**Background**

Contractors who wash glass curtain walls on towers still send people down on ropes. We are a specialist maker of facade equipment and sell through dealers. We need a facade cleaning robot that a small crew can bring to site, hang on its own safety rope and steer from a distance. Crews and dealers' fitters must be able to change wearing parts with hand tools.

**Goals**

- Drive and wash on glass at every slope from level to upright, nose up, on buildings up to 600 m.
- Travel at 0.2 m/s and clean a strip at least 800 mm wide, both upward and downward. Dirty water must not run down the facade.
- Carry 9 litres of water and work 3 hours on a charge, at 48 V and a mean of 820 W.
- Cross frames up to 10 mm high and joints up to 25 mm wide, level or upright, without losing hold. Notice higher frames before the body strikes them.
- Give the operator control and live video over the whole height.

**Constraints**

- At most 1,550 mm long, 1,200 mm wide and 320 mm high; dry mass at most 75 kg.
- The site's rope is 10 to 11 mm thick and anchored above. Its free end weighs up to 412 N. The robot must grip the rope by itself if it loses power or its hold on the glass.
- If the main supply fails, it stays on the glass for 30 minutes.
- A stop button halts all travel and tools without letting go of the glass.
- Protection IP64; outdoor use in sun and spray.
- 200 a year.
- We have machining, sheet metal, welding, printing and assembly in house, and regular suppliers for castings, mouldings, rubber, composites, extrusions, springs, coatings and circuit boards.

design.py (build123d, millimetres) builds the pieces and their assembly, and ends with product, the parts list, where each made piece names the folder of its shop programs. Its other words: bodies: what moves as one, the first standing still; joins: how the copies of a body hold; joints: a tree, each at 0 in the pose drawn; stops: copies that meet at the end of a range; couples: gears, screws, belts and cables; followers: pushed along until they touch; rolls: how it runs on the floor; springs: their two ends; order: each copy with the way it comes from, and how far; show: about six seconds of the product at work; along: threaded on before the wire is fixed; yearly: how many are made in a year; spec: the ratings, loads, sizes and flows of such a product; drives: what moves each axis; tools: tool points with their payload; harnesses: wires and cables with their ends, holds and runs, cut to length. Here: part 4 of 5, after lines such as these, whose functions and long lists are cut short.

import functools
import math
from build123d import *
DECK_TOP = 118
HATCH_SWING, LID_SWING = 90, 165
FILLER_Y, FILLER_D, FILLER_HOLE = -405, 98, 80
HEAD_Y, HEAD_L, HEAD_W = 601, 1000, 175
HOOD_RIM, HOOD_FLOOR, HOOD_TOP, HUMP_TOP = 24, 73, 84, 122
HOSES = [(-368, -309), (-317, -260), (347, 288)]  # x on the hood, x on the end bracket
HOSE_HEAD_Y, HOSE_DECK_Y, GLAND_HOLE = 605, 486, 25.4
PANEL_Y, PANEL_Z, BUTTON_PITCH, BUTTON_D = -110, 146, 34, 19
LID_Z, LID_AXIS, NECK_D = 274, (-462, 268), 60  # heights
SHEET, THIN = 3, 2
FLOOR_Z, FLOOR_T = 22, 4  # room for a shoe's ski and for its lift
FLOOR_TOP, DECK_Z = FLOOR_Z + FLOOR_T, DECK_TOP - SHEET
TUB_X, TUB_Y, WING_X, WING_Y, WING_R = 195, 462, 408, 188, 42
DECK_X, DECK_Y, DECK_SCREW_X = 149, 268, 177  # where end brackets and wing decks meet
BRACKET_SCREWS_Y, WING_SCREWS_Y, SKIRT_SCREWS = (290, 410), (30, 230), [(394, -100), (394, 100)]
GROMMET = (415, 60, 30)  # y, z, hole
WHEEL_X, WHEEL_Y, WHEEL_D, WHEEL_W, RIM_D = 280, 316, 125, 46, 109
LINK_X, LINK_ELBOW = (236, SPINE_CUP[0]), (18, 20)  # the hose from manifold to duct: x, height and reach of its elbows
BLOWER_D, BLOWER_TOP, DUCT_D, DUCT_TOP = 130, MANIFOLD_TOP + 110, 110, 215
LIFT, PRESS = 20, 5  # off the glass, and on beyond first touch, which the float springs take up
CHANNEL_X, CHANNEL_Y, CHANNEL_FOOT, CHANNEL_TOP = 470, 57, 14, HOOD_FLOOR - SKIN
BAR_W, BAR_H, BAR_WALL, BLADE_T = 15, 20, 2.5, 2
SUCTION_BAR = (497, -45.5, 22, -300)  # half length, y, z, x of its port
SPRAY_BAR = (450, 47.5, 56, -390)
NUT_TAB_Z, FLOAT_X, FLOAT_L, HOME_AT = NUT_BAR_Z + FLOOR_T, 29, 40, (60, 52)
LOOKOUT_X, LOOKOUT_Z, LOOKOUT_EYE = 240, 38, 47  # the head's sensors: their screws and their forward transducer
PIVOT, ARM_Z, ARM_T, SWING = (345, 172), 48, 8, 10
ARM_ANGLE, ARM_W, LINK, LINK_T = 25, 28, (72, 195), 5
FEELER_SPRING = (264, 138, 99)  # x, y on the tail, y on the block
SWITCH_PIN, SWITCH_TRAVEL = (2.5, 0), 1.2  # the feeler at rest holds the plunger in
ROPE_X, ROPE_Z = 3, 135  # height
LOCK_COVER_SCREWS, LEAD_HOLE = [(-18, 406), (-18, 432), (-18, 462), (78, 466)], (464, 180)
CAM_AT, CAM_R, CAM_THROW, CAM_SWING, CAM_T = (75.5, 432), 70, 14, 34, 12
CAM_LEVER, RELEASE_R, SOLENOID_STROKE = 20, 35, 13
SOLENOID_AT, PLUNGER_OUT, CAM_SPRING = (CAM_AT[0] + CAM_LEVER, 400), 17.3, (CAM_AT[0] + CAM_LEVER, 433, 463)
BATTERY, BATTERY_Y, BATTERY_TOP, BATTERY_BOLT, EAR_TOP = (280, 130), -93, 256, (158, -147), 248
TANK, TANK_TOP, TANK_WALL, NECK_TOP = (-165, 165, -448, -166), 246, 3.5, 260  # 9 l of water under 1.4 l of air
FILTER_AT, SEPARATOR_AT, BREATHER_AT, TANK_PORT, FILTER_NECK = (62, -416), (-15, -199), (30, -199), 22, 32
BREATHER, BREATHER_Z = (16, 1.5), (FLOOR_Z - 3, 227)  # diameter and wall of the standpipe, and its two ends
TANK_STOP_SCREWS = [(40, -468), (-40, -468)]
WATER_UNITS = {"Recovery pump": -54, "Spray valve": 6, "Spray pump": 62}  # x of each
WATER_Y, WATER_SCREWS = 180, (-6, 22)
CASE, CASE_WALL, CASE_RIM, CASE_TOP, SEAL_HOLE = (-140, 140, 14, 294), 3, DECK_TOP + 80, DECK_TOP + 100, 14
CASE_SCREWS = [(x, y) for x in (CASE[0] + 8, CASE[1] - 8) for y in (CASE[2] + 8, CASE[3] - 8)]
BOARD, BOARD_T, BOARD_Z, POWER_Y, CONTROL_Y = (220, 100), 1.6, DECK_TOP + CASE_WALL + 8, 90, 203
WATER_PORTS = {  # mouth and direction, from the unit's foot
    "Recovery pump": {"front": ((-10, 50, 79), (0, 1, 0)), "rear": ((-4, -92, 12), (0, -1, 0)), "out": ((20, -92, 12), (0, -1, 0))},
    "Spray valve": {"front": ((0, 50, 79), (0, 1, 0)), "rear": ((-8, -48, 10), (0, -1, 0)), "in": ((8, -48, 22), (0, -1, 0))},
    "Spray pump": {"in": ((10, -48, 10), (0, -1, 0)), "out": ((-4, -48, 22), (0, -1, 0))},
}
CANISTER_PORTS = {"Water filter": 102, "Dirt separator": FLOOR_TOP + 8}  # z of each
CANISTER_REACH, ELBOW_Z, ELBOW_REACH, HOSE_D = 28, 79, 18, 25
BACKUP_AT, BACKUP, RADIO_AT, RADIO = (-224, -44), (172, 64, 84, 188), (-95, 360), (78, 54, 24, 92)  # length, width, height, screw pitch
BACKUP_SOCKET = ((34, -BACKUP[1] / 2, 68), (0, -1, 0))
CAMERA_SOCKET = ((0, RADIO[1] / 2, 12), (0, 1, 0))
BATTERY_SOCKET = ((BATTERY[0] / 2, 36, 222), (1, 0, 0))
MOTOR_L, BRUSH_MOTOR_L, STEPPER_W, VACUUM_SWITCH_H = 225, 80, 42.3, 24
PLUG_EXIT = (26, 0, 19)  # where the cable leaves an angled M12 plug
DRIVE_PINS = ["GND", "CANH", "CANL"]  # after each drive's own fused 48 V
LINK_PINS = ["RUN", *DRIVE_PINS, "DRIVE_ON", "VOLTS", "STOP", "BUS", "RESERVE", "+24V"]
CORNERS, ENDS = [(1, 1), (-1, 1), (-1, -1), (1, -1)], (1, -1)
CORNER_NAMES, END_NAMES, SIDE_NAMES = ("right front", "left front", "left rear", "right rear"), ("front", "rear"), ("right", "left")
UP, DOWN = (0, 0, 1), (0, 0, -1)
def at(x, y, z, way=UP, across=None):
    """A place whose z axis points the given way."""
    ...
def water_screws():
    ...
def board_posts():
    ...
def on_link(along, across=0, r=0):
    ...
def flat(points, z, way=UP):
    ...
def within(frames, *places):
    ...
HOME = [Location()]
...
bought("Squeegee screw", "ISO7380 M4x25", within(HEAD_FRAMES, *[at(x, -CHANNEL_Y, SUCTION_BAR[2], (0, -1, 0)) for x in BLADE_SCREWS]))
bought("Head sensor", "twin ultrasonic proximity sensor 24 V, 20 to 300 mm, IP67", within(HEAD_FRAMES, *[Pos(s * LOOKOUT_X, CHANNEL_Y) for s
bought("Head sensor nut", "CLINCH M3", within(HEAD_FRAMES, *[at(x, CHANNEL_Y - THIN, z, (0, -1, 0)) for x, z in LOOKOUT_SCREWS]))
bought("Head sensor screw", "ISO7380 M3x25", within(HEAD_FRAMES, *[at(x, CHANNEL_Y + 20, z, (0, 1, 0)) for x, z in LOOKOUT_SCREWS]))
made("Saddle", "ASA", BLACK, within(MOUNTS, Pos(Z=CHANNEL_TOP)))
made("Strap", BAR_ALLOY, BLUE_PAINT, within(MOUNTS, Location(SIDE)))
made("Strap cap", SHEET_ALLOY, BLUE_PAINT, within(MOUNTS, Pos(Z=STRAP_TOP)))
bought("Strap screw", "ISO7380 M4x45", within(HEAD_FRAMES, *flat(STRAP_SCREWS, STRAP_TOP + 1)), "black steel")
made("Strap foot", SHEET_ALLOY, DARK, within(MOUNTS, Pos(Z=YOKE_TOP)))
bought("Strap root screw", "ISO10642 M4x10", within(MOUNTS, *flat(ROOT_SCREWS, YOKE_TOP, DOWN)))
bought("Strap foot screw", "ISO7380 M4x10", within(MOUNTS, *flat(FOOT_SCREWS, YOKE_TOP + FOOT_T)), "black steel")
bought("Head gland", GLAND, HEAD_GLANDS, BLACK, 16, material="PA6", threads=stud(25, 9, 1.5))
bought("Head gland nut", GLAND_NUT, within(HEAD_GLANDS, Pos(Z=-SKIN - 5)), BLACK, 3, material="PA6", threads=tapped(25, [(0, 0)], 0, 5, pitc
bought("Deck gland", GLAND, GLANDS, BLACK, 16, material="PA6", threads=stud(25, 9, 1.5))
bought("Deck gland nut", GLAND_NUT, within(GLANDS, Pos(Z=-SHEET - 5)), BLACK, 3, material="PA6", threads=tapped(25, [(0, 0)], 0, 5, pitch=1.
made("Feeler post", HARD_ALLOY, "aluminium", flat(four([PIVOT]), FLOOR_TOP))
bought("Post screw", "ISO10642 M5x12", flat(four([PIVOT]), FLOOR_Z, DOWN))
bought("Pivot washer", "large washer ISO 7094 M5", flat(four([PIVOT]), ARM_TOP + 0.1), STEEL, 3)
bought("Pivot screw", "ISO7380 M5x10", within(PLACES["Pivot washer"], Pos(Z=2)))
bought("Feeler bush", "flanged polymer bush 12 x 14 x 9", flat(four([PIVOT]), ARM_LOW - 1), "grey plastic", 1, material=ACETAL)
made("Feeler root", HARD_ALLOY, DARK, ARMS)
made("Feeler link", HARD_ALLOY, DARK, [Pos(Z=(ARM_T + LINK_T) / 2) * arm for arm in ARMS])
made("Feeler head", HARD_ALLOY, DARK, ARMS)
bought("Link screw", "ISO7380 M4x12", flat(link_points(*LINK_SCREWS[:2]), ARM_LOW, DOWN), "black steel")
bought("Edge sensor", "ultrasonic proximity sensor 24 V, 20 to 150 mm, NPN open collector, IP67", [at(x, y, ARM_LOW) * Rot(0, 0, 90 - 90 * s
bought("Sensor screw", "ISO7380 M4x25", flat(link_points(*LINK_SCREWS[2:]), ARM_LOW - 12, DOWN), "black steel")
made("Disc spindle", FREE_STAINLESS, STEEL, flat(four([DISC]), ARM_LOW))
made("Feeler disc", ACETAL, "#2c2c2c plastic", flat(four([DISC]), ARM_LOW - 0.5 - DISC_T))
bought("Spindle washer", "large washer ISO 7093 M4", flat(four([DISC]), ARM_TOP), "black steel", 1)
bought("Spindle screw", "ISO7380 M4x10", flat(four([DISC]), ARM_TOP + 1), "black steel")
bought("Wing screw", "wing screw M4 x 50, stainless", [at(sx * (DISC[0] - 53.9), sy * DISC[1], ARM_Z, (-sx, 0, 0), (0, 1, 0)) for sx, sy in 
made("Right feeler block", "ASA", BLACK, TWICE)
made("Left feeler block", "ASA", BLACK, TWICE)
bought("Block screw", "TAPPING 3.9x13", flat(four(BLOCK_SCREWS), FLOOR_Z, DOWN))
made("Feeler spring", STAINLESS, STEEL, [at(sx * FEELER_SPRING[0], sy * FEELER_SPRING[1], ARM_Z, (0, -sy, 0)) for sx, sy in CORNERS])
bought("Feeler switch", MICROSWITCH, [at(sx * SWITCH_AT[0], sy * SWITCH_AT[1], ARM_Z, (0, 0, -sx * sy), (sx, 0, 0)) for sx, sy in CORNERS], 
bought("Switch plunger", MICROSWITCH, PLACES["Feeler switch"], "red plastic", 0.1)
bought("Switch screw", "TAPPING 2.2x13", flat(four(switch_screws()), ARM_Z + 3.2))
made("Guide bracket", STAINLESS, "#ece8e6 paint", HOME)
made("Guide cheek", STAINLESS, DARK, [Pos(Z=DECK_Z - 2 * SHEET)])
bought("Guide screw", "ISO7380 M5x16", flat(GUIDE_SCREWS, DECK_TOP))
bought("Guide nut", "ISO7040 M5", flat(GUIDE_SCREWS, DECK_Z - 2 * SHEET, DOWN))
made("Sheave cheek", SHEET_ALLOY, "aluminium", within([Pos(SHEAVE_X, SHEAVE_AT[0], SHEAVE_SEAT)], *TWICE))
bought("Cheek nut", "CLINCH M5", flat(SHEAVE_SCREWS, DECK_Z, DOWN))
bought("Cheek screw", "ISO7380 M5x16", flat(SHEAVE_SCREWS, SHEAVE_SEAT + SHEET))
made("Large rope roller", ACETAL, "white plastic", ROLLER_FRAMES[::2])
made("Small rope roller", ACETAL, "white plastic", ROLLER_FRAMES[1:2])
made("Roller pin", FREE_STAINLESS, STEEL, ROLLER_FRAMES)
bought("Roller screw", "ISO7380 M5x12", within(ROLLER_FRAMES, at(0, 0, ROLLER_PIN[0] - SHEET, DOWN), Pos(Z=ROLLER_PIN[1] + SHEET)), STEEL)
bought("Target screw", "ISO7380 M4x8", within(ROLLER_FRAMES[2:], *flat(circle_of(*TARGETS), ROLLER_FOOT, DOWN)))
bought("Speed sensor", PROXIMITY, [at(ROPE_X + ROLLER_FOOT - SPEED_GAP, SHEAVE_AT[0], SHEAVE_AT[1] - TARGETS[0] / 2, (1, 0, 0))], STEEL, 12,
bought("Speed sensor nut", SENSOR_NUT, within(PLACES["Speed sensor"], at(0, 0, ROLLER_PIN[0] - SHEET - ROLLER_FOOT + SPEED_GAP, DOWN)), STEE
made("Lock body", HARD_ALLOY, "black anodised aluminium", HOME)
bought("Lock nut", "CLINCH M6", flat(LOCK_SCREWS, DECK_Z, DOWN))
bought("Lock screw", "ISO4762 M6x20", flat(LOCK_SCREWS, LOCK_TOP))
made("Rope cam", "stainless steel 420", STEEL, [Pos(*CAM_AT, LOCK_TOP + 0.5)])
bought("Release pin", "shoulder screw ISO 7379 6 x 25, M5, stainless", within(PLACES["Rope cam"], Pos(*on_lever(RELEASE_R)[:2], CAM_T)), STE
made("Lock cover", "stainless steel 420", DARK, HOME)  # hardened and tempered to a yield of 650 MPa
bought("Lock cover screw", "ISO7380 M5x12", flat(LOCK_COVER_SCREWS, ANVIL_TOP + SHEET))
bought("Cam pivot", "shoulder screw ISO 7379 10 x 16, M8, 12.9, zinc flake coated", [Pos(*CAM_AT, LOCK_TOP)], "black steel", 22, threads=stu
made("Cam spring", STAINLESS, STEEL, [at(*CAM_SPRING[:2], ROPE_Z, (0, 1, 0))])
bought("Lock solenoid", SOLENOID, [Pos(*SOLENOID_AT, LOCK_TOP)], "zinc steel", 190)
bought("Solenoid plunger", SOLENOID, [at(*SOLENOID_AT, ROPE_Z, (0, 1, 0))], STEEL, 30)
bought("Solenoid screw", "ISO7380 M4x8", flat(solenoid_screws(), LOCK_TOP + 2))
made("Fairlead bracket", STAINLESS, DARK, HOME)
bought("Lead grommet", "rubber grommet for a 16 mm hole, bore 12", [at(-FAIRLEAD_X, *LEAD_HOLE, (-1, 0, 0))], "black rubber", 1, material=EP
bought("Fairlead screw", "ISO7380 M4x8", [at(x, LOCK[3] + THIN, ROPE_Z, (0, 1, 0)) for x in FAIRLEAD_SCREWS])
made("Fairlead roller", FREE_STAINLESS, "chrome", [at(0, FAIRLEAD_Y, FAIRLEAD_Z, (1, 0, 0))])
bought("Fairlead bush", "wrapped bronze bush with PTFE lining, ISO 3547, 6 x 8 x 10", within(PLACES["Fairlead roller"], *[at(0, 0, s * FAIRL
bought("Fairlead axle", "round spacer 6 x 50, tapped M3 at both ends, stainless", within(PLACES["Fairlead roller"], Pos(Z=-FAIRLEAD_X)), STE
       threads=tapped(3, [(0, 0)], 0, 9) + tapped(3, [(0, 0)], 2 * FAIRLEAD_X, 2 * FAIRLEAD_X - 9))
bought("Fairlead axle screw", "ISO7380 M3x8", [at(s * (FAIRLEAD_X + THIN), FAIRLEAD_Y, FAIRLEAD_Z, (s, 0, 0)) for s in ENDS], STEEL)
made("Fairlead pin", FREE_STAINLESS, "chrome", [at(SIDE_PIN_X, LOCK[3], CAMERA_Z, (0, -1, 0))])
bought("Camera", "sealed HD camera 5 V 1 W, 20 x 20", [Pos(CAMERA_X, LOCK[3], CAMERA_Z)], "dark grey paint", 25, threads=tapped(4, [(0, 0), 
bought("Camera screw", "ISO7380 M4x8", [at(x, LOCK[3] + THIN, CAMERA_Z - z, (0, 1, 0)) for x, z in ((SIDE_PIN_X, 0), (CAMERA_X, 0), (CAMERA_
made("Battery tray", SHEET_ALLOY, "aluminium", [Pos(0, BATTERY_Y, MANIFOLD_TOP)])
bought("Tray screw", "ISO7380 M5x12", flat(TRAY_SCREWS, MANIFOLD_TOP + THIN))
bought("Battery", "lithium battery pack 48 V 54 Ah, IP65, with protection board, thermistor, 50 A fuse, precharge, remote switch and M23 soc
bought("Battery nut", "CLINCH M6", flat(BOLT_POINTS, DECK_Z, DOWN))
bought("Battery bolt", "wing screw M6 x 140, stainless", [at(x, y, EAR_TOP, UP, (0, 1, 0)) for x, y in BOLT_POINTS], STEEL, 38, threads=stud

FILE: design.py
bought("Backup pack", "lithium backup pack 41 V 10 Ah, 11S2P, 30 A, IP65, with protection board, thermistor, remote switch, standby charger and M23 socket",
       [at(*BACKUP_AT, DECK_TOP, UP, (0, 1, 0))], "dark grey plastic", 1800)
bought("Backup screw", "ISO7380 M4x8", within(PLACES["Backup pack"], *[Pos(s * BACKUP[3] / 2, 0, 3) for s in ENDS]))
bought("Backup nut", "CLINCH M4", within(PLACES["Backup screw"], at(0, 0, -3 - SHEET, DOWN)))
bought("Radio", "2.4 GHz video and control radio 24 V 5 W, IP67, with built-in aerial and M8 socket", [Pos(*RADIO_AT, DECK_TOP)], "aluminium", 110)
bought("Radio screw", "ISO7380 M4x8", within(PLACES["Radio"], *[Pos(s * RADIO[3] / 2, 0, 3) for s in ENDS]))
bought("Radio nut", "CLINCH M4", within(PLACES["Radio screw"], at(0, 0, -3 - SHEET, DOWN)))
made("Tank", "HDPE", "white plastic", HOME)
bought("Tank plug", "expanding rubber plug 46 with wing nut", [Pos(0, FILLER_Y, NECK_TOP)], "black rubber", 45, material=EPDM)
made("Breather", "aluminium 6063-T6", GREY, [Pos(*BREATHER_AT, BREATHER_Z[0])])
bought("Breather grommet", "rubber tank grommet for a 22 mm hole, bore 15", [Pos(*BREATHER_AT, DECK_TOP)], "black rubber", 3, material=EPDM)
bought("Tank grommet", "rubber tank grommet for a 22 mm hole, bore 16", flat([FILTER_AT, SEPARATOR_AT], DECK_TOP), "black rubber", 3, material=EPDM)
made("Tank stop", SHEET_ALLOY, "aluminium", HOME)
bought("Tank stop nut", "CLINCH M5", flat(TANK_STOP_SCREWS, DECK_Z, DOWN))
bought("Tank stop screw", "ISO7380 M5x10", flat(TANK_STOP_SCREWS, DECK_TOP + SHEET))
made("Tank band", STAINLESS, STEEL, [Pos(0, -BRACKET_SCREWS_Y[0])])
bought("Band screw", "ISO7380 M5x10", flat(BAND_POINTS, DECK_TOP + 1))
NECK_THREADS = tapped(FILTER_NECK, [(0, 0)], FLOOR_TOP, FLOOR_Z - 4, male=True, pitch=1.5) + tapped(27, [(0, 0)], FLOOR_Z, FLOOR_TOP + 5, pitch=1.5)
bought("Water filter", "bulkhead cartridge water filter 20 um, barbed spigot 16 with shut-off", [Pos(*FILTER_AT)], "#3a6fb0 plastic", 80, material="PP", threads=NECK_THREADS)
bought("Dirt separator", "bulkhead mesh dirt separator, barbed spigot 16 with check valve", [Pos(*SEPARATOR_AT)], "grey plastic", 80, material="PP", threads=NECK_THREADS)
bought("Bulkhead nut", "thin lock nut M32 x 1.5", flat([FILTER_AT, SEPARATOR_AT], FLOOR_Z, DOWN), "brass", 9, threads=tapped(FILTER_NECK, [(0, 0)], 0, 3.5, pitch=1.5))
bought("Service cap", "screw plug M27 x 1.5 with seal", flat([FILTER_AT, SEPARATOR_AT], FLOOR_Z - 4, DOWN), BLACK, 7, material="PP", threads=tapped(27, [(0, 0)], -4, -12, male=True, pitch=1.5))
FOOT_THREADS = tapped(4, [(0, y) for y in WATER_SCREWS], 0, 9)
bought("Recovery pump", "twin-head diaphragm vacuum pump for air and water, 24 V 60 W, 55 l/min, with changeover valve", [Pos(WATER_UNITS["Recovery pump"], WATER_Y, FLOOR_TOP)], BLACK, 1000, threads=FOOT_THREADS)
bought("Spray valve", "twin solenoid water valve 24 V 6 W, closed at rest", [Pos(WATER_UNITS["Spray valve"], WATER_Y, FLOOR_TOP)], "grey plastic", 220, threads=FOOT_THREADS)
bought("Spray pump", "diaphragm water pump 24 V 10 W, 4 bar, 0.4 l/min", [Pos(WATER_UNITS["Spray pump"], WATER_Y, FLOOR_TOP)], BLACK, 300, threads=FOOT_THREADS)
bought("Pump screw", "ISO7380 M4x10", flat(water_screws(), FLOOR_Z, DOWN))
made("Power board", "FR4", "green", [Pos(0, POWER_Y, BOARD_Z)])
made("Control board", "FR4", "green", [Pos(0, CONTROL_Y, BOARD_Z)])
bought("Board case", "polycarbonate enclosure base 280 x 280 x 80, IP66", HOME, "grey plastic", 600, material="PC", threads=tapped(4, CASE_SCREWS, CASE_RIM, CASE_RIM - 12))
bought("Case lid", "polycarbonate enclosure lid 280 x 280 x 20 with gasket, IP66", HOME, "grey plastic", 350, material="PC")
bought("Case screw", "ISO7380 M4x30", flat(CASE_SCREWS, CASE_TOP))
SEALS = {"Battery cable seal": 8.5, "Large cable seal": 6.2, "Medium cable seal": 4.4, "Small cable seal": 3.1}  # bores, each less than its cable
for seal_name, seal_bore in SEALS.items():
    bought(seal_name, f"sealing grommet IP67 for a 14 mm hole, bore {seal_bore}", [], "black rubber", 2, material=EPDM)
bought("Case nut", "CLINCH M3", flat(board_posts(), DECK_Z, DOWN))
bought("Standoff", "hexagon spacer M3 x 8, male and female", flat(board_posts(), DECK_TOP + CASE_WALL), "brass", 2, threads=stud(3, 8) + tapped(3, [(0, 0)], 8, 2))
bought("Board screw", "ISO7380 M3x6", flat(board_posts(), BOARD_Z + BOARD_T))

# ---------------------------------------------------------------- cables and hoses
# 48 V, 30 A     battery -> power board J1 (30 A), and the backup pack -> J3 (25 A), each through a 58 V fuse and an ideal diode. The backup is kept at 44 V and gives only below that;
#                it carries both blowers (17 A at its cut-off of 36.5 V) for 25 minutes. The power button's two poles (J4) close both packs' remote switches (J2, J12)
#                right and left blower, 6.3 A each: J5, J6; they stay on when the stop button is pressed
# 48 V, drives   behind DC relay K1, precharged through K2; the stop button (J4, 0.125 A fuse) feeds both coils: travel motors with encoder and spring brake, 10 A peak, J7, J8;
#                brush motors, 3 A peak, J9, J10, whose drivers feed and read the heads' sensors. All six brushless drives carry their own driver, on the CAN pair of their cable
# 24 V, 1 A      the logic's own converter on the power board -> control board J1: radio (J8, 0.4 A fuse); behind a 0.25 A fuse, edge sensors and feeler switches (J9 to J12),
#                home sensors (J2, J3), the cups' vacuum switches (J9 to J12, J14) and the rope's speed sensor (J15)
# 24 V, 5 A      second converter, behind K2: lift steppers (A1, A2 -> J2, J3), recovery pump and its changeover (Q1, Q6, J4, 4 A fuse), spray valve and pump (Q2, Q3, J5; Q5, J6; 1.6 A fuse)
#                and rope lock (Q4, J7; 3 A for 0.3 s, then 0.5 A; 1.6 A time-lag fuse). The lock shuts without the processor: when fewer than six cups hold 16 kPa, when the rope runs faster than 0.4 m/s, and in free fall
# 5 V, 0.2 A     radio -> camera;    3.3 V, 0.5 A: converter on the control board -> logic
# Every plug outside the board case is a sealed one
HARNESSES, TIE_HOSTS = [], []
RIGHT, LEFT, AHEAD, BACK = (1, 0, 0), (-1, 0, 0), (0, 1, 0), (0, -1, 0)
LANE_Z, OVER_BELT, ARCH_Z, TRAY_FACE = 99, 103, 215, BATTERY_Y + BATTERY[1] / 2 + 0.5 + THIN
HIGH_SEAL, LOW_SEAL, FLOOR_SEAL_Y = 182, 160, 272
# free length of each stretch between two holds
ARCH = 241
FREE_LENGTHS = {
    "Feed hose": [140, 145, 175, 102], "Pressure hose": [155], "Return hose": [97, 99, 72], "Front recovery hose": [120, 345, ARCH, 98], "Front spray hose": [145, 335, ARCH, 100],
    "Rear recovery hose": [91, 145, 180, 410, ARCH, 98], "Rear spray hose": [140, 145, 180, 415, ARCH, 100], "Right air hose": [88], "Left air hose": [88],
    "Right drive loom": [305, ARCH, 82, 305, ARCH, 82, 130, 175, 125, 155, 130, 125, 130, 125, 57, 150, 57, 170, 57],
    "Left drive loom": [170, 135, 95, 130, 175, 115, 130, 140, 57, 235, 85, 49], "Front lift": [135, 135, 69, 90], "Right blower": [63, 115, 76], "Left blower": [63, 115, 76],
    "Right front feeler": [105, 120, 60, 190, 135, 190, 100, 51], "Left front feeler": [105, 120, 60, 190, 135, 190, 100, 51], "Left rear feeler": [105, 120, 60, 125, 160, 150, 95, 130, 110, 51],
    "Right rear feeler": [105, 120, 60, 125, 160, 150, 95, 130, 110, 51], "Front head sensors": [105, 145, 145, 150, 47, 86], "Rear head sensors": [105, 145, 145, 150, 47, 86],
    "Recovery pump leads": [90, 80], "Spray valve leads": [85, 80], "Spray pump leads": [85, 80], "Vacuum switches": [95, 140, 140, 140, 135, 70, 90, 95, 140, 140, 140, 135, 70, 125, 30, 85],
    "Speed sensor": [75, 62], "Rope lock": [90, 63], "Radio": [59, 62], "Camera": [140, 50], "Board link": [90], "Backup pack": [85, 51, 90], "Battery": [190, 100, 80],
    "Buttons": [35, 83, 110, 49], "Button leads": [55, 55, 330],
}
bought("Tie mount", "self-adhesive cable tie mount 19 x 19", [], BLACK, 1, material="PA6")


def tie(host, foot, along, d, up=UP):
    """A mount on the host, and the tie that holds a bundle of diameter d on it."""
    PLACES["Tie mount"].append(at(*foot, up, along))
    TIE_HOSTS.append(host)
    return {"tie": f"Tie mount-{len(TIE_HOSTS)}", "at": Vector(foot) + Vector(up) * (5.1 + d / 2), "along": along}


def floor_tie(x, y, d, along=BACK):
    """Tied before battery tray and decks go in."""
    return {**tie("Floor-1", (x, y, FLOOR_TOP), along, d), "after": WITH_PUMPS}


def under_deck_tie(x, y, d, along):
    """Tied through the bracket's window, before board case or tank covers it."""
    return {**tie("Front bracket-1" if y > 0 else "Rear bracket-1", (x, y, DECK_Z), along, d, DOWN), "after": "Deck screw-1"}


def deck_tie(x, y, d, along):
    return tie("Front bracket-1" if abs(x) < DECK_X else "Right wing deck-1" if x > 0 else "Left wing deck-1", (x, y, DECK_TOP), along, d)


def wall_tie(side, y, d, along=AHEAD, outside=False):
    return tie(f"Side wall-{1 + (side < 0)}", (side * (TUB_X - SHEET * (not outside)), y, LANE_Z - 14 * outside), along, d, (side if outside else -side, 0, 0))


def seal(size, inward, along, z=LOW_SEAL):
    """A sealing grommet in the board case's floor, or in the wall that faces the other way."""
    name = f"{size} cable seal"
    point = {RIGHT: (CASE[0], along, z), LEFT: (CASE[1], along, z), AHEAD: (along, CASE[2], z), BACK: (along, CASE[3], z), UP: (along, FLOOR_SEAL_Y, DECK_TOP)}[inward]
    PLACES[name].append(at(*point, inward))
    return {"by": f"{name}-{len(PLACES[name])}", "at": Vector(point) + Vector(inward) * CASE_WALL / 2, "along": inward}


def power_socket(number):
    return {"board": "Power board-1", "ref": f"J{number}", "keyed": "numbered sleeve", "fitted_in_place": True}


def control_socket(number):
    return {**power_socket(number), "board": "Control board-1"}


def outlet(copy, point, out, by="lead", **more):
    return {"on": copy, "by": by, "at": point, "out": out, **more}


def on_piece(name, k, point, out, by="lead"):
    """An outlet given in the piece's own coordinates."""
    plane = Plane(PLACES[name][k])
    return outlet(f"{name}-{k + 1}", plane.from_local_coords(point), plane.from_local_coords(out) - plane.origin, by)


def water_port(unit, port):
    """The hose is pushed in before the decks go on."""
    return {**on_piece(unit, 0, *WATER_PORTS[unit][port], "fitting"), "after": WITH_PUMPS}


def over_to_head(k, hose, before, after, shift=0):
    """Three runs: out through the grommet to the bracket's gland, through the arched hose, and on inside the hood."""
    (head_x, deck_x), e, n = HOSES[hose], ENDS[k], 3 * k + hose + 1
    deck = {"by": f"Deck gland-{n}", "at": (deck_x, e * HOSE_DECK_Y, DECK_TOP + 12), "along": UP}
    head = {"by": f"Head gland-{n}", "at": (head_x, e * HOSE_HEAD_Y, HUMP_TOP + 12), "along": DOWN}
    wall = (math.copysign(TUB_X, deck_x), e * (GROMMET[0] + shift), GROMMET[1])
    return [[*before, wall, (0.92 * deck_x, e * (HOSE_DECK_Y - 30), GROMMET[1] + 4), deck],
            {"via": [deck, ((head_x + deck_x) / 2, e * (HOSE_DECK_Y + HOSE_HEAD_Y) / 2, ARCH_Z), head], "cover": f"sleeve {HOSE_D - 1}"}, [head, after]]


def sleeved(*via):
    return {"via": via, "cover": "braid"}


def shrunk(*via):
    """Glue-lined heat shrink makes loose wires round and tight in their seal."""
    return {"via": via, "cover": "shrink"}


def harness(name, after, ends, *runs, **conductors):
    """Runs name their ends, and hold their ties, glands and guiding points."""
    holds, lengths, laid = [], iter(FREE_LENGTHS.get(name, [])), []
    for run in (r if isinstance(r, dict) else {"via": r} for r in runs):
        via = []
        for k, item in enumerate(run["via"], 1):
            if isinstance(item, dict):
                holds += [item] * (item not in holds)
                item = f"hold{holds.index(item) + 1}"
            via += [item, next(lengths, 0)] if isinstance(item, str) and k < len(run["via"]) else [item]
        laid.append({**run, "via": via})
    HARNESSES.append({"name": name, "after": after, "ends": ends, "holds": {f"hold{k}": hold for k, hold in enumerate(holds, 1)}, "runs": laid, **conductors})


def wires(a, b, gauge, amps, nets, colours, first=1):
    return [[net, f"{a}.{first + k}", f"{b}.{k + 1}", f"{gauge} {colour}", amps] for k, (net, colour) in enumerate(zip(nets, colours.split()))]


def drive_cable(a, b, net, amps, heavy=True):
    cores = [[core, str(k), str(k), colour, amps if k < 3 else 0.05] for k, (core, colour) in enumerate(zip([net, *DRIVE_PINS], ("red", "black", "yellow", "green")), 1)]
    return {"kind": "4x1.0 cable, twisted in pairs" if heavy else "4x0.34 robot cable, twisted in pairs", "d": 7 if heavy else 5.2, "from": a, "to": b, "cores": cores}


def hose(name, after, d, a, b, *runs):
    harness(name, after, {"a": a, "b": b}, *runs, cables=[{"kind": {12: "PU hose 12x8", 8: "PU hose 8x6", 6: "PU hose 6x4"}[d], "d": d, "from": "a", "to": "b"}])


def elbow_mouth(name, k, bar_sizes):
    """The hose is pushed in before the hood goes on."""
    return {**on_piece(name, k, (ELBOW_REACH, 0, ELBOW_Z - bar_sizes[2] - BAR_H / 2), RIGHT, "fitting"), "after": f"{name}-{k + 1}"}


def canister_port(name):
    return on_piece(name, 0, (0, CANISTER_REACH, CANISTER_PORTS[name]), AHEAD, "fitting")

def travel_lead(k):
    return on_piece("Travel motor", k, (10, 0, -MOTOR_L), DOWN)


def brush_plug(k, i):
    end = on_piece("Motor plug", 2 * k + i, PLUG_EXIT, RIGHT, ("M12 4", "M12 8")[i])
    return {**end, "on": f"Brush motor-{k + 1}", "drawn": end["on"], "fitted_in_place": True}


def cup_lead(k):
    return on_piece("Vacuum switch", k, (0, 0, VACUUM_SWITCH_H), UP)


def cup_wires(k, first):
    return wires("board", f"cup{k + 1}", "AWG26", 0.01, ["SENSORS", f"CUP{k + 1}"], "brown violet", first)


def lift_leads(k):
    return {"driver": control_socket(2 + k), "lift": on_piece("Lift motor", k, (0, -STEPPER_W / 2, -12), BACK), "home": on_piece("Home sensor", k, (0, 0, -36), DOWN)}


def lift_wires(k):
    return (wires("driver", "lift", "AWG24", 1.3, [f"LIFT{k + 1}_{coil}" for coil in ("A2", "A1", "B1", "B2")], "black green red blue")
            + wires("driver", "home", "AWG26", 0.02, ["SENSORS", "GND", f"HOME{k + 1}"], "brown blue black", 5))


# water: tank, filter, pump, valve, nozzles; squeegee channel, recovery pump, separator, tank
WITH_PUMPS, WITH_BOARDS, WITH_HEADS = "Pump screw-1", "Board screw-1", "Strap foot screw-8"
hose("Feed hose", WITH_PUMPS, 8, water_port("Spray pump", "in"), canister_port("Water filter"), ["a", floor_tie(72, 0, 8), floor_tie(72, -140, 8), (72, -220, 62), under_deck_tie(68, -290, 8, BACK), "b"])
hose("Pressure hose", WITH_PUMPS, 6, water_port("Spray pump", "out"), water_port("Spray valve", "in"), ["a", (62, 100, 47), (36, 72, 48), (10, 100, 47), "b"])
hose("Return hose", WITH_PUMPS, 8, water_port("Recovery pump", "out"), canister_port("Dirt separator"), ["a", floor_tie(-28, -5, 8), floor_tie(-20, -100, 8), "b"])
for k, name in enumerate(("Front", "Rear")):
    way = ([floor_tie(-58, 0, 8), floor_tie(-58, -140, 8), (-62, -220, 62), under_deck_tie(-68, -290, 8, BACK), (-110, -395, 80)] if k
           else [under_deck_tie(-100, 335, 8, AHEAD), (-135, 400, 85)])
    hose(f"{name} recovery hose", WITH_HEADS, 8, water_port("Recovery pump", name.lower()), elbow_mouth("Suction elbow", k, SUCTION_BAR), *over_to_head(k, 0, ["a", *way], "b", -5))
    way = ([floor_tie(2, 0, 6), floor_tie(14, -140, 6), (14, -220, 62), under_deck_tie(0, -290, 6, (-0.5, -1, 0)), (-95, -412, 88)] if k
           else [under_deck_tie(-75, 335, 6, AHEAD), (-105, 410, 85)])
    hose(f"{name} spray hose", WITH_HEADS, 6, water_port("Spray valve", name.lower()), elbow_mouth("Spray elbow", k, SPRAY_BAR), *over_to_head(k, 1, ["a", *way], "b", 5))

# vacuum: from each manifold through the side wall and the belt's loop to the air duct
for k, name in enumerate(("Right", "Left")):
    hose(f"{name} air hose", WITH_PUMPS, 12, *[on_piece("Air elbow", 2 * k + i, (LINK_ELBOW[1], 0, LINK_ELBOW[0]), RIGHT, "fitting") for i in range(2)], ["a", "b"])

# drives: along the side walls above the belts, and up between battery and board case
fork, trunk = wall_tie(1, 190, 10.5, BACK), tie("Battery tray-1", (90, TRAY_FACE, LANE_Z), LEFT, 12.2, AHEAD)
over_pulleys = [wall_tie(1, e * WHEEL_Y, 5.2, (0, e, 0)) for e in ENDS]
harness("Right drive loom", WITH_HEADS,
        {"travel": travel_lead(0), **{f"j{n}": power_socket(n) for n in (7, 9, 10)},
         **{f"brush{k + 1}": {**brush_plug(k, 0), "after": f"Motor set screw-{k + 1}"} for k in range(2)}},
        *[run for k, e in enumerate(ENDS) for run in over_to_head(k, 2, [over_pulleys[k], (160, e * 385, 80)], f"brush{k + 1}")],
        [over_pulleys[0], fork], ["travel", (122, 290, 90), (150, 250, OVER_BELT), fork], [fork, wall_tie(1, 70, 10.5, BACK), (160, 5, OVER_BELT), trunk],
        [over_pulleys[1], wall_tie(1, -190, 5.2), wall_tie(1, -70, 5.2), (165, -28, OVER_BELT), trunk],
        *[[trunk, (x + 10, -14, 140), seal(size, AHEAD, x, HIGH_SEAL), socket] for socket, x, size in (("j9", 38, "Medium"), ("j7", 16, "Large"), ("j10", -16, "Medium"))],
        cables=[drive_cable("j7", "travel", "LEFT_TRAVEL", 4), drive_cable("j9", "brush1", "FRONT_BRUSH", 1.5, False), drive_cable("j10", "brush2", "REAR_BRUSH", 1.5, False)])
rear, fork, trunk, riser = under_deck_tie(-135, -375, 5, LEFT), wall_tie(-1, -190, 9), wall_tie(-1, -80, 9), deck_tie(-165, 120, 5, AHEAD)
harness("Left drive loom", WITH_BOARDS, {"j8": power_socket(8), "travel": travel_lead(1), **lift_leads(1)},
        sleeved("lift", (-40, -382, 70), rear), sleeved("home", (-75, -395, 78), rear), sleeved(rear, (-172, -362, OVER_BELT), wall_tie(-1, -WHEEL_Y, 5), fork),
        ["travel", (-122, -290, 90), (-150, -250, OVER_BELT), fork], [fork, trunk],
        [trunk, (-165, -30, OVER_BELT), tie("Battery tray-1", (-100, TRAY_FACE, LANE_Z), RIGHT, 7, AHEAD), (-48, -14, 140), seal("Large", AHEAD, -38, HIGH_SEAL), "j8"],
        sleeved(trunk, (-150, -8, 106), (-144, 4, 122), (-156, 30, 130), riser), shrunk(riser, seal("Small", RIGHT, 177), "driver"), cables=[drive_cable("j8", "travel", "RIGHT_TRAVEL", 4)], wires=lift_wires(1))
fork = under_deck_tie(62, 325, 5, BACK)
harness("Front lift", WITH_BOARDS, lift_leads(0), ["lift", (35, 380, 75), fork], ["home", (62, 390, 75), fork], shrunk(fork, (57, 285, 100), seal("Small", UP, 56), (56, 257, 165), "driver"), wires=lift_wires(0))
for k, (s, name) in enumerate(zip(ENDS, ("Right", "Left"))):
    lead = Vector(-1, s).normalized()
    harness(f"{name} blower", WITH_BOARDS, {"board": power_socket(5 + k), "fan": on_piece("Blower", k, lead * BLOWER_D / 2 + Vector(0, 0, 98), lead)},
            ["fan", deck_tie(s * 228, 70, 7, (-s, 0, 0)), seal("Large", (-s, 0, 0), 58, HIGH_SEAL), "board"], cables=[drive_cable("board", "fan", f"{name.upper()}_FAN", 6.3)])

# feelers: the sensor's cable lies under the arm, passes beside the pivot and goes round the spring; the switch of that corner's wing cup joins it
for k, ((sx, sy), name) in enumerate(zip(CORNERS, CORNER_NAMES)):
    (x, y, _), (dx, dy, _) = on_link(52, ARM_W / 2 - 2.3), on_link(-1)
    on_arm = {"tie": f"Feeler root-{k + 1}", "at": (sx * (PIVOT[0] + x), sy * (PIVOT[1] + y), ARM_LOW - 1.9), "along": (sx * dx, sy * dy, 0)}
    fork = deck_tie(sx * 192, 165, 5.4, (-sx, 1, 0)) if sy > 0 else wall_tie(sx, -50, 5.4, outside=True)
    onward = [(sx * 170, 210, 148)] if sy > 0 else [wall_tie(sx, 40, 5.4, outside=True), (sx * 228, 100, 104), deck_tie(sx * 190, 130, 5.4, (-sx, 1, 0)), (sx * 172, 180, 150)]
    harness(f"{name.capitalize()} feeler", WITH_BOARDS,
            {"board": control_socket(9 + k), f"cup{2 * k + 1}": cup_lead(2 * k), "edge": on_piece("Edge sensor", k, (0, -32, -7), BACK), "bump": on_piece("Feeler switch", k, (0, -5, 0), BACK)},
            ["edge", on_arm, floor_tie(sx * 325, sy * 122, 3.5, (-sx, -sy * 0.6, 0)), floor_tie(sx * 284, sy * 82, 3.5, (-sx, -sy * 0.3, 0)), (sx * 232, sy * 84, 68), fork],
            ["bump", (sx * 244, sy * 168, 62), (sx * 236, sy * 140, 90 + 12 * sy), fork], [f"cup{2 * k + 1}", (sx * 280, sy * 84, 78), (sx * 240, sy * 88 + 20 * (sy > 0), 84), fork],
            shrunk(fork, *onward, seal("Medium", (-sx, 0, 0), 213 + 12 * sy), "board"),
            cables=[{"kind": "3x0.14 robot cable", "d": 3.5, "from": "board", "to": "edge", "cores": [["SENSORS", "1", "1", "brown", 0.03], ["GND", "2", "2", "blue", 0.03], [f"EDGE{k + 1}", "3", "3", "black", 0.01]]}],
            wires=wires("board", "bump", "AWG24", 0.01, [f"BUMP{k + 1}", "GND"], "white black", 4) + cup_wires(2 * k, 6))

# heads' sensors: they see the glass end 354 before the wheels reach it, and a frame up to 300 before the hood does
for k, (e, name) in enumerate(zip(ENDS, ("Front", "Rear"))):
    *ties, fork = (tie(f"Head channel-{k + 1}", (x, e * (HEAD_Y + CHANNEL_Y), 56), RIGHT, d, (0, e, 0)) for x, d in ((-120, 3.5), (20, 3.5), (160, 3.5), (305, 7)))
    eyes = {side: outlet(f"Head sensor-{2 * k + 1 + (s != e)}", (s * LOOKOUT_X + 20, e * (HEAD_Y + CHANNEL_Y + 8), 51), RIGHT) for side, s in zip(SIDE_NAMES, ENDS)}
    harness(f"{name} head sensors", f"Head sensor screw-{4 * k + 1}", {"driver": brush_plug(k, 1), **eyes},
            ["left", *ties, (LOOKOUT_X, e * (HEAD_Y + 64), 61), fork], ["right", fork], shrunk(fork, (335, e * (HEAD_Y + 58), 76), "driver"),
            cables=[{"kind": "4x0.14 robot cable", "d": 3.5, "from": "driver", "to": side,
                     "cores": [[f"{name}_{side}_{net}".upper(), str(4 * i + pin), str(pin), colour, 0.03] for pin, (net, colour) in enumerate((("24V", "brown"), ("0V", "blue"), ("EDGE", "black"), ("FRAME", "white")), 1)]}
                    for i, side in enumerate(SIDE_NAMES)])

# pumps, valve, rope lock, radio and camera
for unit, number, x, nets, gauge, amps in (("Recovery pump", 4, -84, ["RECOVERY_24V", "RECOVERY", "CHANGEOVER"], "AWG20", 2.5), ("Spray valve", 5, -14, ["WATER_24V", "FRONT_VALVE", "REAR_VALVE"], "AWG22", 0.3),
                                           ("Spray pump", 6, 84, ["WATER_24V", "SPRAY"], "AWG22", 0.5)):
    harness(f"{unit} leads", WITH_BOARDS, {"board": control_socket(number), "unit": outlet(f"{unit}-1", ((x + WATER_UNITS[unit]) / 2, WATER_Y + 44, 70), AHEAD)},
            shrunk("unit", (x, 266, 88), seal("Small", UP, x), (x, 257, 162), "board"), wires=wires("board", "unit", gauge, amps, nets, "red blue white"))
fork, runs = {"at": (24, FLOOR_SEAL_Y, 90), "along": UP}, []
for s, front, rear in ((1, "cup2", "cup8"), (-1, "cup4", "cup6")):  # the spine cups: the rear one's leads run forward beside the air duct
    meeting = floor_tie(s * 73, 258, 3, (-s, 0, 0))
    runs += [[rear, (s * 132, -268, 62), *[floor_tie(s * 138, y, 2.2, AHEAD) for y in (-220, -85, 50, 185)], (s * 116, 245, 52), meeting], [front, (s * 100, 262, 62), meeting], [meeting, fork]]
harness("Vacuum switches", WITH_BOARDS, {"board": control_socket(14), **{f"cup{k + 1}": cup_lead(k) for k in (1, 3, 5, 7)}},
        *runs, shrunk(fork, seal("Small", UP, 24), (18, 257, 162), "board"), wires=[wire for k in (1, 3, 5, 7) for wire in cup_wires(k, k)])
harness("Speed sensor", WITH_BOARDS, {"board": control_socket(15), "sensor": on_piece("Speed sensor", 0, (0, 0, -36), DOWN)}, shrunk("sensor", (-60, 324, 160), seal("Small", BACK, -34), "board"),
        wires=wires("board", "sensor", "AWG24", 0.02, ["SENSORS", "GND", "ROPE"], "brown blue black"))
harness("Rope lock", WITH_BOARDS, {"board": control_socket(7), "coil": on_piece("Lock solenoid", 0, (0, -50, 18), BACK)}, shrunk("coil", seal("Small", BACK, 40), "board"),
        wires=wires("board", "coil", "AWG22", 0.5, ["GRIP", "LOCK"], "red blue"))
harness("Radio", WITH_BOARDS, {"board": control_socket(8), "radio": on_piece("Radio", 0, (20, -RADIO[1] / 2, 12), BACK)}, shrunk("radio", seal("Small", BACK, -56), "board"),
        wires=wires("board", "radio", "AWG24", 0.25, ["RADIO_24V", "GND", "TX", "RX"], "red black yellow white"))
harness("Camera", WITH_BOARDS, {"camera": on_piece("Camera", 0, (0, -10, -20), DOWN), "radio": on_piece("Radio", 0, *CAMERA_SOCKET, "M8 4")},
        {"via": ["camera", (-14, *LEAD_HOLE), (-38, *LEAD_HOLE), deck_tie(-75, 455, 2.4, LEFT), "radio"], "cover": "twisted"}, wires=wires("radio", "camera", "AWG28", 0.2, ["+5V", "GND", "VIDEO", "VIDEO_GND"], "red black yellow brown"))

# supply and buttons
harness("Board link", WITH_BOARDS, {"power": power_socket(11), "control": control_socket(1)}, ["power", (-36, (POWER_Y + CONTROL_Y) / 2, 182), "control"],
        wires=[wire[:4] + [4 if k < 2 else 0.5] for k, wire in enumerate(wires("power", "control", "AWG20", 4, LINK_PINS, "red black yellow green white violet orange grey blue brown"))])
entry = seal("Large", AHEAD, -64, HIGH_SEAL)
harness("Backup pack", WITH_BOARDS, {"main": power_socket(3), "remote": power_socket(12), "pack": on_piece("Backup pack", 0, *BACKUP_SOCKET, "M23 6")},
        shrunk("pack", (-90, -15, HIGH_SEAL), entry), [entry, "main"], [entry, "remote"],
        wires=wires("pack", "main", "AWG14 silicone", 17, ["GND", "BACKUP"], "black red") + wires("pack", "remote", "AWG24", 1, ["ON_C", "ON_D", "CHARGE"], "grey white red", 3))
entry = seal("Battery", LEFT, 38, HIGH_SEAL + 4)
harness("Battery", "Battery bolt-1", {"main": power_socket(1), "remote": power_socket(2), "pack": on_piece("Battery", 0, *BATTERY_SOCKET, "M23 6")},
        shrunk("pack", (232, -15, 212), (195, 34, 194), entry), [entry, "main"], [entry, "remote"],
        wires=wires("pack", "main", "AWG12 silicone", 22, ["GND", "BATTERY"], "black red") + wires("pack", "remote", "AWG24", 0.01, ["ON_A", "ON_B"], "grey white", 3))
# the buttons' leads part from the chassis at a plug beside the battery, and are long enough for the shell to be lifted clear before it is pulled
BUTTON_PLUG, BUTTON_NETS, BUTTON_COLOURS = (198, -100, DECK_TOP + 10), ["ON_A", "ON_B", "ON_C", "ON_D", "STOP_24V", "COIL"], "grey white violet yellow red orange"
harness("Buttons", WITH_BOARDS, {"board": power_socket(4), "plug": outlet("Right wing deck-1", BUTTON_PLUG, AHEAD, "Deutsch 6", row=RIGHT, mates="Button leads.plug")},
        shrunk("plug", deck_tie(BUTTON_PLUG[0], -40, 5.4, AHEAD), deck_tie(BUTTON_PLUG[0], 40, 5.4, AHEAD), (178, 92, 140), seal("Medium", LEFT, 95), "board"),
        wires=wires("board", "plug", "AWG22", 0.06, BUTTON_NETS, BUTTON_COLOURS))
fork = {"at": (345, PANEL_Y, 155), "along": LEFT}
harness("Button leads", "Button nut-1", {"plug": outlet("Right wing deck-1", BUTTON_PLUG, BACK, "Deutsch 6", row=RIGHT, mates="Buttons.plug", after="@shell"),
                                         **{end: on_piece(f"{end} button", 0, (0, 0, -30), DOWN) for end in ("Power", "Stop")}},
        ["Power", fork], ["Stop", fork], sleeved(fork, (270, -80, 185), (235, -115, 195), (240, -168, 160), (205, -160, 132), "plug"),
        wires=wires("plug", "Power", "AWG22", 0.01, BUTTON_NETS[:4], BUTTON_COLOURS) + wires("plug", "Stop", "AWG22", 0.06, BUTTON_NETS[4:], "red orange", 5))

# ---------------------------------------------------------------- bodies, joins and order of assembly
def every(*names):
    return [f"{name}-{k + 1}" for name in names for k in range(len(PLACES[name]))]


def share(k, parts, *names):
    """The copies that belong to the k-th of so many like sub-assemblies."""
    return [copy for name in names for count in [len(PLACES[name]) // parts] for copy in every(name)[k * count:(k + 1) * count]]


def place_of(copy):
    name, _, k = copy.rpartition("-")
    return PLACES[name][int(k) - 1]


def mounts_of(copy):
    return [mount for mount, host in zip(every("Tie mount"), TIE_HOSTS) if host == copy]


def joined(name, hosts, how):
    """The copies of a piece, shared evenly among their hosts."""
    hosts = every(hosts) if isinstance(hosts, str) else hosts
    return [[copy, host, how] for k, host in enumerate(hosts) for copy in share(k, len(hosts), name)]


def put(copies, way=UP, travel=150):
    return [{"put": copies, "from": list(way), "travel": travel}]


def insert(copies, sense=1, travel=30):
    """Steps that bring each copy in along its own z axis."""
    ways = {}
    for copy in copies:
        ways.setdefault(tuple(round(sense * v, 5) + 0.0 for v in Plane(place_of(copy)).z_dir), []).append(copy)
    return [step for way, some in ways.items() for step in put(some, way, travel)]


def group(name, first, steps, **way_in):
    return [{"group": name, "steps": [{"put": first}] + steps}, {"put": ["@" + name], **(way_in if "path" in way_in else {"from": list(way_in.get("way", UP)), "travel": way_in.get("travel", 150)})}]


AXLE_COPIES = ["Belt axle-1", "Drive axle-1", "Belt axle-2", "Drive axle-2"]
BLOCK_COPIES = ["Right feeler block-1", "Left feeler block-1", "Right feeler block-2", "Left feeler block-2"]
HOODS, HATCHES, DECKS, BRACKETS = every("Front hood", "Rear hood"), every("Middle hatch", "Front hatch"), every("Right wing deck", "Left wing deck"), every("Front bracket", "Rear bracket")
STAYS = every("Right middle stay", "Left middle stay"), every("Right front stay", "Left front stay")
HEAD_PIECES = ("Lift carriage", "Lift yoke", "Yoke screw", "Float screw", "Head sensor", "Head sensor nut", "Head sensor screw", "Hood bumper", "Hood screw", "Head channel", "Channel nut", "Hood nut", "End plate", "End plate screw", "Brush bearing outer",
               "Brush motor", "Brush motor screw", "Motor plug", "Brush belt", "Suction bar", "Spray bar", "Suction bar plug", "Spray bar cap", "Nozzle", "Suction elbow", "Spray elbow", "Squeegee", "Clamp strip",
               "Notched squeegee", "Squeegee end", "Squeegee screw", "Saddle", "Strap", "Strap cap", "Strap screw", "Strap foot", "Strap root screw", "Strap foot screw", "Head gland", "Head gland nut")
BODIES, JOINTS, DRIVES, COUPLES, FOLLOWERS, STOPS, SPRINGS = {"chassis": ["Floor-1"]}, [], [], [], [], [], []


def joint(name, copies, place, axis, on="chassis", kind="hinge", **more):
    BODIES[name] = copies
    JOINTS.append({"name": name, "type": kind, "on": on, "moves": name, "at": place.position, "axis": axis, **more})


for k, (corner, (sx, sy)) in enumerate(zip(CORNER_NAMES, CORNERS)):
    wheel, feeler, driven = f"{corner} wheel", f"{corner} feeler", sx * sy < 0
    joint(wheel, [AXLE_COPIES[k]] + share(k, 4, "Wheel bearing inner", "Inner spacer", "Axle key", "Pulley spacer", "Travel pulley", "Axle circlip", "Wheel hub", "Tyre", "Wheel washer", "Wheel screw", "Hub cap")
          + share(k // 2, 2, "Motor key", "Travel motor output", "Travel set screw") * driven, AXLES[k], [-1, 0, 0])
    if driven:
        DRIVES.append({"joint": wheel, "by": share(k // 2, 2, "Travel motor", "Travel motor output"), "rated": 44, "peak": 88, "speed": 184, "brake": True})
    else:
        COUPLES.append({"follows": wheel, "drive": f"{CORNER_NAMES[3 - k]} wheel", "between": [f"Travel pulley-{k + 1}", f"Travel pulley-{4 - k}"], "belt": f"Travel belt-{k // 2 + 1}"})
    joint(feeler, share(k, 4, "Feeler root", "Feeler bush", "Feeler link", "Feeler head", "Link screw", "Edge sensor", "Sensor screw", "Disc spindle", "Spindle washer", "Spindle screw", "Wing screw"),
          ARMS[k], [0, 0, sx * sy], range=[0, SWING])
    joint(f"{corner} disc", share(k, 4, "Feeler disc"), PLACES["Disc spindle"][k], UP, feeler)
    joint(f"{corner} switch", share(k, 4, "Switch plunger"), PLACES["Feeler switch"][k], [0, -sy, 0], kind="slide", range=[0, SWITCH_TRAVEL])
    FOLLOWERS.append({"joint": f"{corner} switch", "between": share(k, 4, "Switch plunger", "Feeler root"), "toward": 1})
    STOPS += [{"joint": feeler, "at": end, "between": [f"Feeler root-{k + 1}", BLOCK_COPIES[k]]} for end in (0, SWING)]
    SPRINGS.append({"copy": f"Feeler spring-{k + 1}", "from": [feeler, [sx * FEELER_SPRING[0], sy * FEELER_SPRING[1], ARM_Z]], "to": ["chassis", [sx * FEELER_SPRING[0], sy * FEELER_SPRING[2], ARM_Z]]})

for k, (end, side, hatch) in enumerate(zip(END_NAMES, SIDE_NAMES, ("middle hatch", "front hatch"))):
    lift, head, spindle, roller, motor, fan = f"{end} lift", f"{end} head", f"{end} lead screw", f"{end} brush", f"{end} brush motor", f"{side} fan"
    joint(lift, share(k, 2, "Nut bar", "Lead nut", "Lead nut screw"), PLACES["Lead nut"][k], UP, kind="slide", range=[-PRESS, LIFT])
    joint(head, [HOODS[k]] + share(k, 2, *HEAD_PIECES) + mounts_of(f"Head channel-{k + 1}"), PLACES["Lead nut"][k], UP, kind="slide", range=[-PRESS, LIFT])
    # The springs press the head on the glass with 32 to 63 N, and let it ride over a step of 10
    FOLLOWERS.append({"joint": head, "between": share(k, 2, "Lift yoke", "Nut bar"), "toward": -1})
    SPRINGS += [{"copy": spring, "from": [lift, place_of(spring).position], "to": [head, (place_of(spring) * Pos(Z=FLOAT_L - FLOOR_T)).position]} for spring in share(k, 2, "Float spring")]
    joint(spindle, share(k, 2, "Lead screw"), PLACES["Lead screw"][k], UP)
    joint(roller, share(k, 2, "Brush", "Brush stub", "Brush screw", "Brush bearing inner", "Brush pulley", "Brush set screw"), PLACES["Brush"][k], [1, 0, 0], head)
    joint(motor, share(k, 2, "Brush motor shaft", "Motor pulley", "Motor set screw"), PLACES["Brush motor"][k], [1, 0, 0], head)
    joint(fan, share(k, 2, "Blower impeller"), PLACES["Blower"][k], UP)
    # Two magnets hold a hatch shut, and the hand only holds it open
    joint(hatch, [HATCHES[k]] + STAYS[k] + share(k, 2, "Right hinge leaf", "Left hinge leaf", "Hatch keeper") + every("Hatch pull") * (k == 0), HINGES[k], -Plane(HINGES[k]).x_dir, range=[0, HATCH_SWING], holds_by="hand")
    COUPLES += [{"follows": spindle, "drive": lift, "ratio": -180, "between": share(k, 2, "Lead screw", "Lead nut"), "unit": True},
                {"follows": motor, "drive": roller, "between": share(k, 2, "Motor pulley", "Brush pulley"), "belt": f"Brush belt-{k + 1}"}]
    DRIVES += [{"joint": lift, "by": share(k, 2, "Lift motor", "Lead screw"), "rated": 150, "peak": 250, "speed": 10},
               {"joint": roller, "by": share(k, 2, "Brush motor", "Brush motor shaft"), "rated": 1.3, "peak": 2.6, "speed": 2250},
               {"joint": fan, "by": share(k, 2, "Blower", "Blower impeller"), "rated": 0.13, "peak": 0.25, "speed": 108000}]
    STOPS += [{"joint": head, "at": z, "between": [f"Lift yoke-{k + 1}", "Floor-1"]} for z in (-PRESS, LIFT)] + [{"joint": hatch, "at": HATCH_SWING, "between": [stay, "Shell-1"]} for stay in STAYS[k]]

for name, roller, frame in zip(("large rope roller", "small rope roller", "tail sheave"), ("Large rope roller-1", "Small rope roller-1", "Large rope roller-2"), ROLLER_FRAMES):
    joint(name, [roller] + every("Target screw") * (name == "tail sheave"), frame, Plane(frame).z_dir)
joint("fairlead roller", every("Fairlead roller", "Fairlead bush"), PLACES["Fairlead roller"][0], [1, 0, 0])
joint("lock release", every("Solenoid plunger"), PLACES["Solenoid plunger"][0], [0, 1, 0], kind="slide", range=[0, SOLENOID_STROKE])
joint("rope cam", every("Rope cam", "Release pin"), PLACES["Rope cam"][0], UP, range=[0, CAM_SWING])
joint("filler lid", every("Filler lid", "Lid seal"), Pos(0, *LID_AXIS), [1, 0, 0], range=[0, LID_SWING], holds_by=["Lid seal-1", "Filler collar-1"])
DRIVES.append({"joint": "lock release", "by": every("Lock solenoid", "Solenoid plunger"), "rated": 20, "peak": 30, "speed": 200})
# The cam opens the gap to 12 and shuts it to 4; in use it stops on the site's 10.5 rope, which is left out
FOLLOWERS.append({"joint": "rope cam", "between": ["Rope cam-1", "Solenoid plunger-1"], "toward": -1})
STOPS.append({"joint": "rope cam", "at": 0, "between": ["Rope cam-1", "Lock body-1"]})
SPRINGS.append({"copy": "Cam spring-1", "from": ["rope cam", [*CAM_SPRING[:2], ROPE_Z]], "to": ["chassis", [CAM_SPRING[0], CAM_SPRING[2], ROPE_Z]]})

# Screws are stainless. Those in metal get medium threadlocker, which also seals the carrier screws and standoffs; nozzles, elbows and vacuum switches get thread sealant. Neither is listed as a join
JOINS = [join for name, hosts, how in [
    ("Side wall", "Floor", "weld"), ("Wing skirt", "Floor", "weld"), ("Wing skirt", "Side wall", "weld"), ("Lift shelf", "Floor", "weld"), ("Spray bar", "Head channel", "weld"), ("Spray bar cap", "Spray bar", "weld"),  # TIG
    ("Jack lug", "Side wall", "weld"), ("Anchor lug", "Floor", "weld"), ("Handle lug", "Floor", "weld"), ("Breather", "Floor", "weld"),
    ("Wall nut", "Side wall", "press"), ("Skirt nut", "Wing skirt", "press"), ("Carrier nut", "Floor", "press"), ("Cheek nut", "Front bracket", "press"), ("Head sensor nut", "Head channel", "press"),
    ("Channel nut", "Head channel", "press"), ("Lock nut", "Front bracket", "press"), ("Case nut", "Front bracket", "press"), ("Battery nut", DECKS, "press"),
    ("Hood nut", "Head channel", "press"), ("Radio nut", "Front bracket", "press"), ("Backup nut", "Left wing deck", "press"), ("Tank stop nut", "Rear bracket", "press"),
    ("Tank grommet", every("Water filter", "Dirt separator"), "press"), ("Breather grommet", "Breather", "press"),
    ("Tank plug", "Tank", "press"),  # its wing nut swells it in the neck, and frees it for filling
    ("Shaft seal", "Bearing housing", "press"), ("Tyre", "Wheel hub", "overmould"), ("Hub cap", "Wheel hub", "snap"), ("Wheel bearing inner", AXLE_COPIES, "press"),
    ("Brush bearing outer", "End plate", "glue"),  # retaining compound
    ("Brush bearing inner", "Brush stub", "press"), ("Suction shoe", "Suction diaphragm", "press"), ("Cuff ring", "Suction diaphragm", "clamp"),
    ("Suction bar plug", "Suction bar", "press"), ("Squeegee end", "Squeegee", "glue"), ("Squeegee end", "Notched squeegee", "glue"),
    ("Feeler bush", "Feeler root", "press"), ("Fairlead bush", "Fairlead roller", "press"), ("Outlet pipe", "Blower", "glue"), ("Exhaust duct", "Blower", "glue"), ("Blower gasket", "Blower", "glue"),
    ("Cover tape", "Shell", "glue"), ("Cover tape", "Centre cover", "glue"), ("Vent membrane", "Vent", "glue"), ("Hatch pull", "Middle hatch", "glue"), ("Hood bumper", HOODS, "glue"),
    ("Right middle stay", "Middle hatch", "glue"), ("Left middle stay", "Middle hatch", "glue"), ("Right front stay", "Front hatch", "glue"), ("Left front stay", "Front hatch", "glue"),
    ("Shell block", "Shell", "glue"), ("Fan cover", "Shell", "glue"), ("Filler collar", "Shell", "glue"), ("Rope bush", "Shell", "glue"), ("Hatch magnet", "Shell", "glue"),
    ("Vent", "Centre cover", "glue"), ("Right hinge knuckle", "Centre cover", "glue"), ("Left hinge knuckle", "Centre cover", "glue"),
    ("Right hinge leaf", HATCHES, "glue"), ("Left hinge leaf", HATCHES, "glue"), ("Hatch keeper", HATCHES, "glue"),
    ("Hinge pin", [copy for k in range(2) for copy in share(k, 2, "Right hinge knuckle", "Left hinge knuckle")], "press"), ("Lid pin", "Filler collar", "press"),
] for join in joined(name, hosts, how)] + [[mount, host, "glue"] for mount, host in zip(every("Tie mount"), TIE_HOSTS)]


def mounts_on(copy):
    return insert(mounts_of(copy))


def tub_steps():
    steps = [{"put": ["Floor-1"]}] + insert(every("Carrier nut"))
    for k, side in enumerate(SIDE_NAMES):
        steps += group(f"{side} wall", share(k, 2, "Side wall"), insert(share(k, 2, "Wall nut")) + put(share(k, 2, "Jack lug"), (ENDS[k], 0, 0), 30))
        steps += group(f"{side} skirt", share(k, 2, "Wing skirt"), insert(share(k, 2, "Skirt nut")))
    return steps + put(every("Lift shelf", "Anchor lug", "Handle lug", "Breather")) + insert(every("Grommet"))


def feeler_steps(k):
    (sx, sy), name, mine = CORNERS[k], CORNER_NAMES[k], functools.partial(share, k, 4)
    inward = [-sx * on_link(104)[0], -sy * on_link(104)[1], 0]
    return (group(f"{name} root", mine("Feeler root"), insert(mine("Feeler bush"), -1), path=[[0, 0, 13], inward, [0, 0, 45], [sx * 10, 0, 0], [0, 0, 60]])
            + put(mine("Pivot washer")) + insert(mine("Pivot screw")) + put(mine("Feeler spring")) + put(mine("Feeler switch", "Switch plunger")) + insert(mine("Switch screw"))
            + put(mine("Feeler link")) + insert(mine("Link screw")) + put(mine("Feeler head"), DOWN, 20) + put(mine("Edge sensor"), DOWN, 20) + insert(mine("Sensor screw"))
            + group(f"{name} disc", mine("Disc spindle"), put(mine("Feeler disc")), way=DOWN, travel=20)
            + put(mine("Spindle washer")) + insert(mine("Spindle screw")) + insert(mine("Wing screw"), 1, 55))


def suction_steps():
    steps = insert(every("Vacuum switch")) + put(every("Manifold gasket", "Duct gasket")) + put(every("Manifold", "Air duct")) + insert(every("Manifold screw", "Duct screw")) + insert(every("Air elbow"))
    for k in range(len(CUP_FRAMES)):
        mine = functools.partial(share, k, len(CUP_FRAMES))
        steps += group(f"cup {k + 1}", mine("Suction diaphragm"), [step for name in ("Suction carrier", "Shoe spring", "Suction shoe") for step in put(mine(name), DOWN, 30)] + put(mine("Cuff ring"), UP, 30),
                       way=DOWN, travel=30)
    return (steps + insert(every("Carrier screw")) + put(every("Blower gasket"))
            + [step for k in range(2) for step in put(share(k, 2, "Blower", "Blower impeller"))] + insert(every("Blower screw")) + insert(every("Outlet pipe")))


def axle_steps(k):
    mine, out = functools.partial(share, k, 4), (CORNERS[k][0], 0, 0)
    inboard, outboard = (share(2 * k + i, 8, "Wheel bearing outer", "Wheel bearing inner") for i in range(2))
    cartridge = [step for copies in (outboard, mine("Outer spacer"), mine("Inner spacer"), inboard, mine("Circlip")) for step in insert(copies, -1, 60)] + insert(mine("Shaft seal"))
    return (group(f"{CORNER_NAMES[k]} housing", mine("Bearing housing"), cartridge, way=out, travel=30) + insert(mine("Housing screw"), 1, 70) + put([AXLE_COPIES[k]], out, 150)
            + [{"put": mine("Axle key")[1:], "path": [[0, 0, 12], [out[0] * 40, 0, 0], [0, 0, 60]]}]
            + group(f"{CORNER_NAMES[k]} wheel", mine("Wheel hub"), [{"put": mine("Tyre"), "in_place": "poured"}], way=out, travel=50) + insert(mine("Wheel washer")) + insert(mine("Wheel screw")) + insert(mine("Hub cap")))


def belt_steps(k):
    """k counts the motors: left, then right."""
    mine, corners, inward = functools.partial(share, k, 2), ((1, 2), (3, 0))[k], (ENDS[k], 0, 0)
    spacers, pulleys, clips = ([f"{name}-{c + 1}" for c in corners] for name in ("Pulley spacer", "Travel pulley", "Axle circlip"))
    return (put(spacers, inward, 95) + [{"put": [f"Axle key-{2 * c + 1}" for c in corners], "path": [[0, 0, 12], [inward[0] * 40, 0, 0], [0, 0, 60]]}]
            + group(f"{SIDE_NAMES[1 - k]} belt", pulleys, [{"put": [f"Travel belt-{2 - k}"], "in_place": "wound"}], path=[[inward[0] * 95, 0, 0], [0, 0, 120]])
            + put(clips, inward, 55) + put(mine("Motor key")))


def motor_steps(k):
    mine, inward = functools.partial(share, k, 2), (ENDS[k], 0, 0)
    return (group(f"{SIDE_NAMES[1 - k]} motor", mine("Torque arm"), insert(mine("Anchor bush")) + put(mine("Travel motor", "Travel motor output"), inward, 60) + insert(mine("Travel motor screw")),
                  path=[[inward[0] * 48, 0, 0], [0, 0, 120]]) + insert(mine("Anchor pin", "Travel set screw")))


def lift_steps(k):
    mine, out = functools.partial(share, k, 2), (0, ENDS[k], 0)
    return ([{"put": mine("Lift motor", "Lead screw", "Lead nut"), "path": [[0, -out[1] * 50, 0], [0, 0, 120]]}] + insert(mine("Lift motor screw"))
            + put(mine("Lift rail"), out, 30) + insert(mine("Rail screw")) + put(mine("Lift carriage"), UP, 80)
            + put(mine("Nut bar")) + insert(mine("Lead nut screw")) + insert(mine("Home sensor"), -1) + insert(mine("Sensor nut"))
            + put(mine("Lift yoke"), out, 70) + insert(mine("Yoke screw")) + insert(mine("Float spring"), 1, 70) + insert(mine("Float screw"), 1, 80))


def head_steps(k):
    mine, name = functools.partial(share, k, 2), END_NAMES[k]
    steps = (insert(mine("Channel nut", "Hood nut", "Head sensor nut")) + group(f"{name} spray bar", mine("Spray bar"), insert(mine("Spray bar cap")), path=[[0, -ENDS[k] * 5, 0], [0, 0, -60]])
             + insert(mine("Nozzle")))
    for i, s in enumerate(ENDS):
        plate = functools.partial(share, 2 * k + i, 4)
        steps += group(f"{name} {SIDE_NAMES[i]} end", plate("End plate"), insert(plate("Brush bearing outer", "Brush bearing inner"), -1) + insert(plate("Brush stub"), -1, 40), way=(s, 0, 0), travel=50)
    steps += (insert(mine("End plate screw")) + insert(mine("Brush motor", "Brush motor shaft"), -1) + insert(mine("Brush motor screw", "Motor plug"))
              + group(f"{name} brush belt", mine("Brush pulley", "Motor pulley"), [{"put": mine("Brush belt"), "in_place": "wound"}], way=RIGHT, travel=30)
              + insert(mine("Brush set screw", "Motor set screw"), 1, 10)
              + put(mine("Suction bar"), DOWN, 40) + insert(mine("Suction bar plug"))
              + group(f"{name} blades", mine("Squeegee"), put(mine("Squeegee end"), DOWN, 40) + put(mine("Notched squeegee"), DOWN, 40), way=DOWN, travel=40) + put(mine("Clamp strip"), DOWN, 40) + insert(mine("Squeegee screw"))
              + put(mine("Brush"), DOWN, 70) + insert(mine("Brush screw"))
              + mounts_on(f"Head channel-{k + 1}") + put(mine("Head sensor"), (0, ENDS[k], 0), 30) + insert(mine("Head sensor screw"))
              + insert(mine("Suction elbow", "Spray elbow"), 1, 60) + put(mine("Saddle"))
              + group(f"{name} hood", [HOODS[k]], insert(mine("Head gland", "Hood bumper")) + insert(mine("Head gland nut"), -1)) + insert(mine("Hood screw")))
    for i in (2 * k, 2 * k + 1):
        steps += group(f"strap {i + 1}", share(i, 4, "Strap"), put(share(i, 4, "Strap foot"), DOWN, 20) + insert(share(i, 4, "Strap root screw")))
    return group(f"{name} head", mine("Head channel"), steps + put(mine("Strap cap")) + insert(mine("Strap screw"), 1, 50), way=(0, ENDS[k], 0), travel=100) + insert(mine("Strap foot screw"))
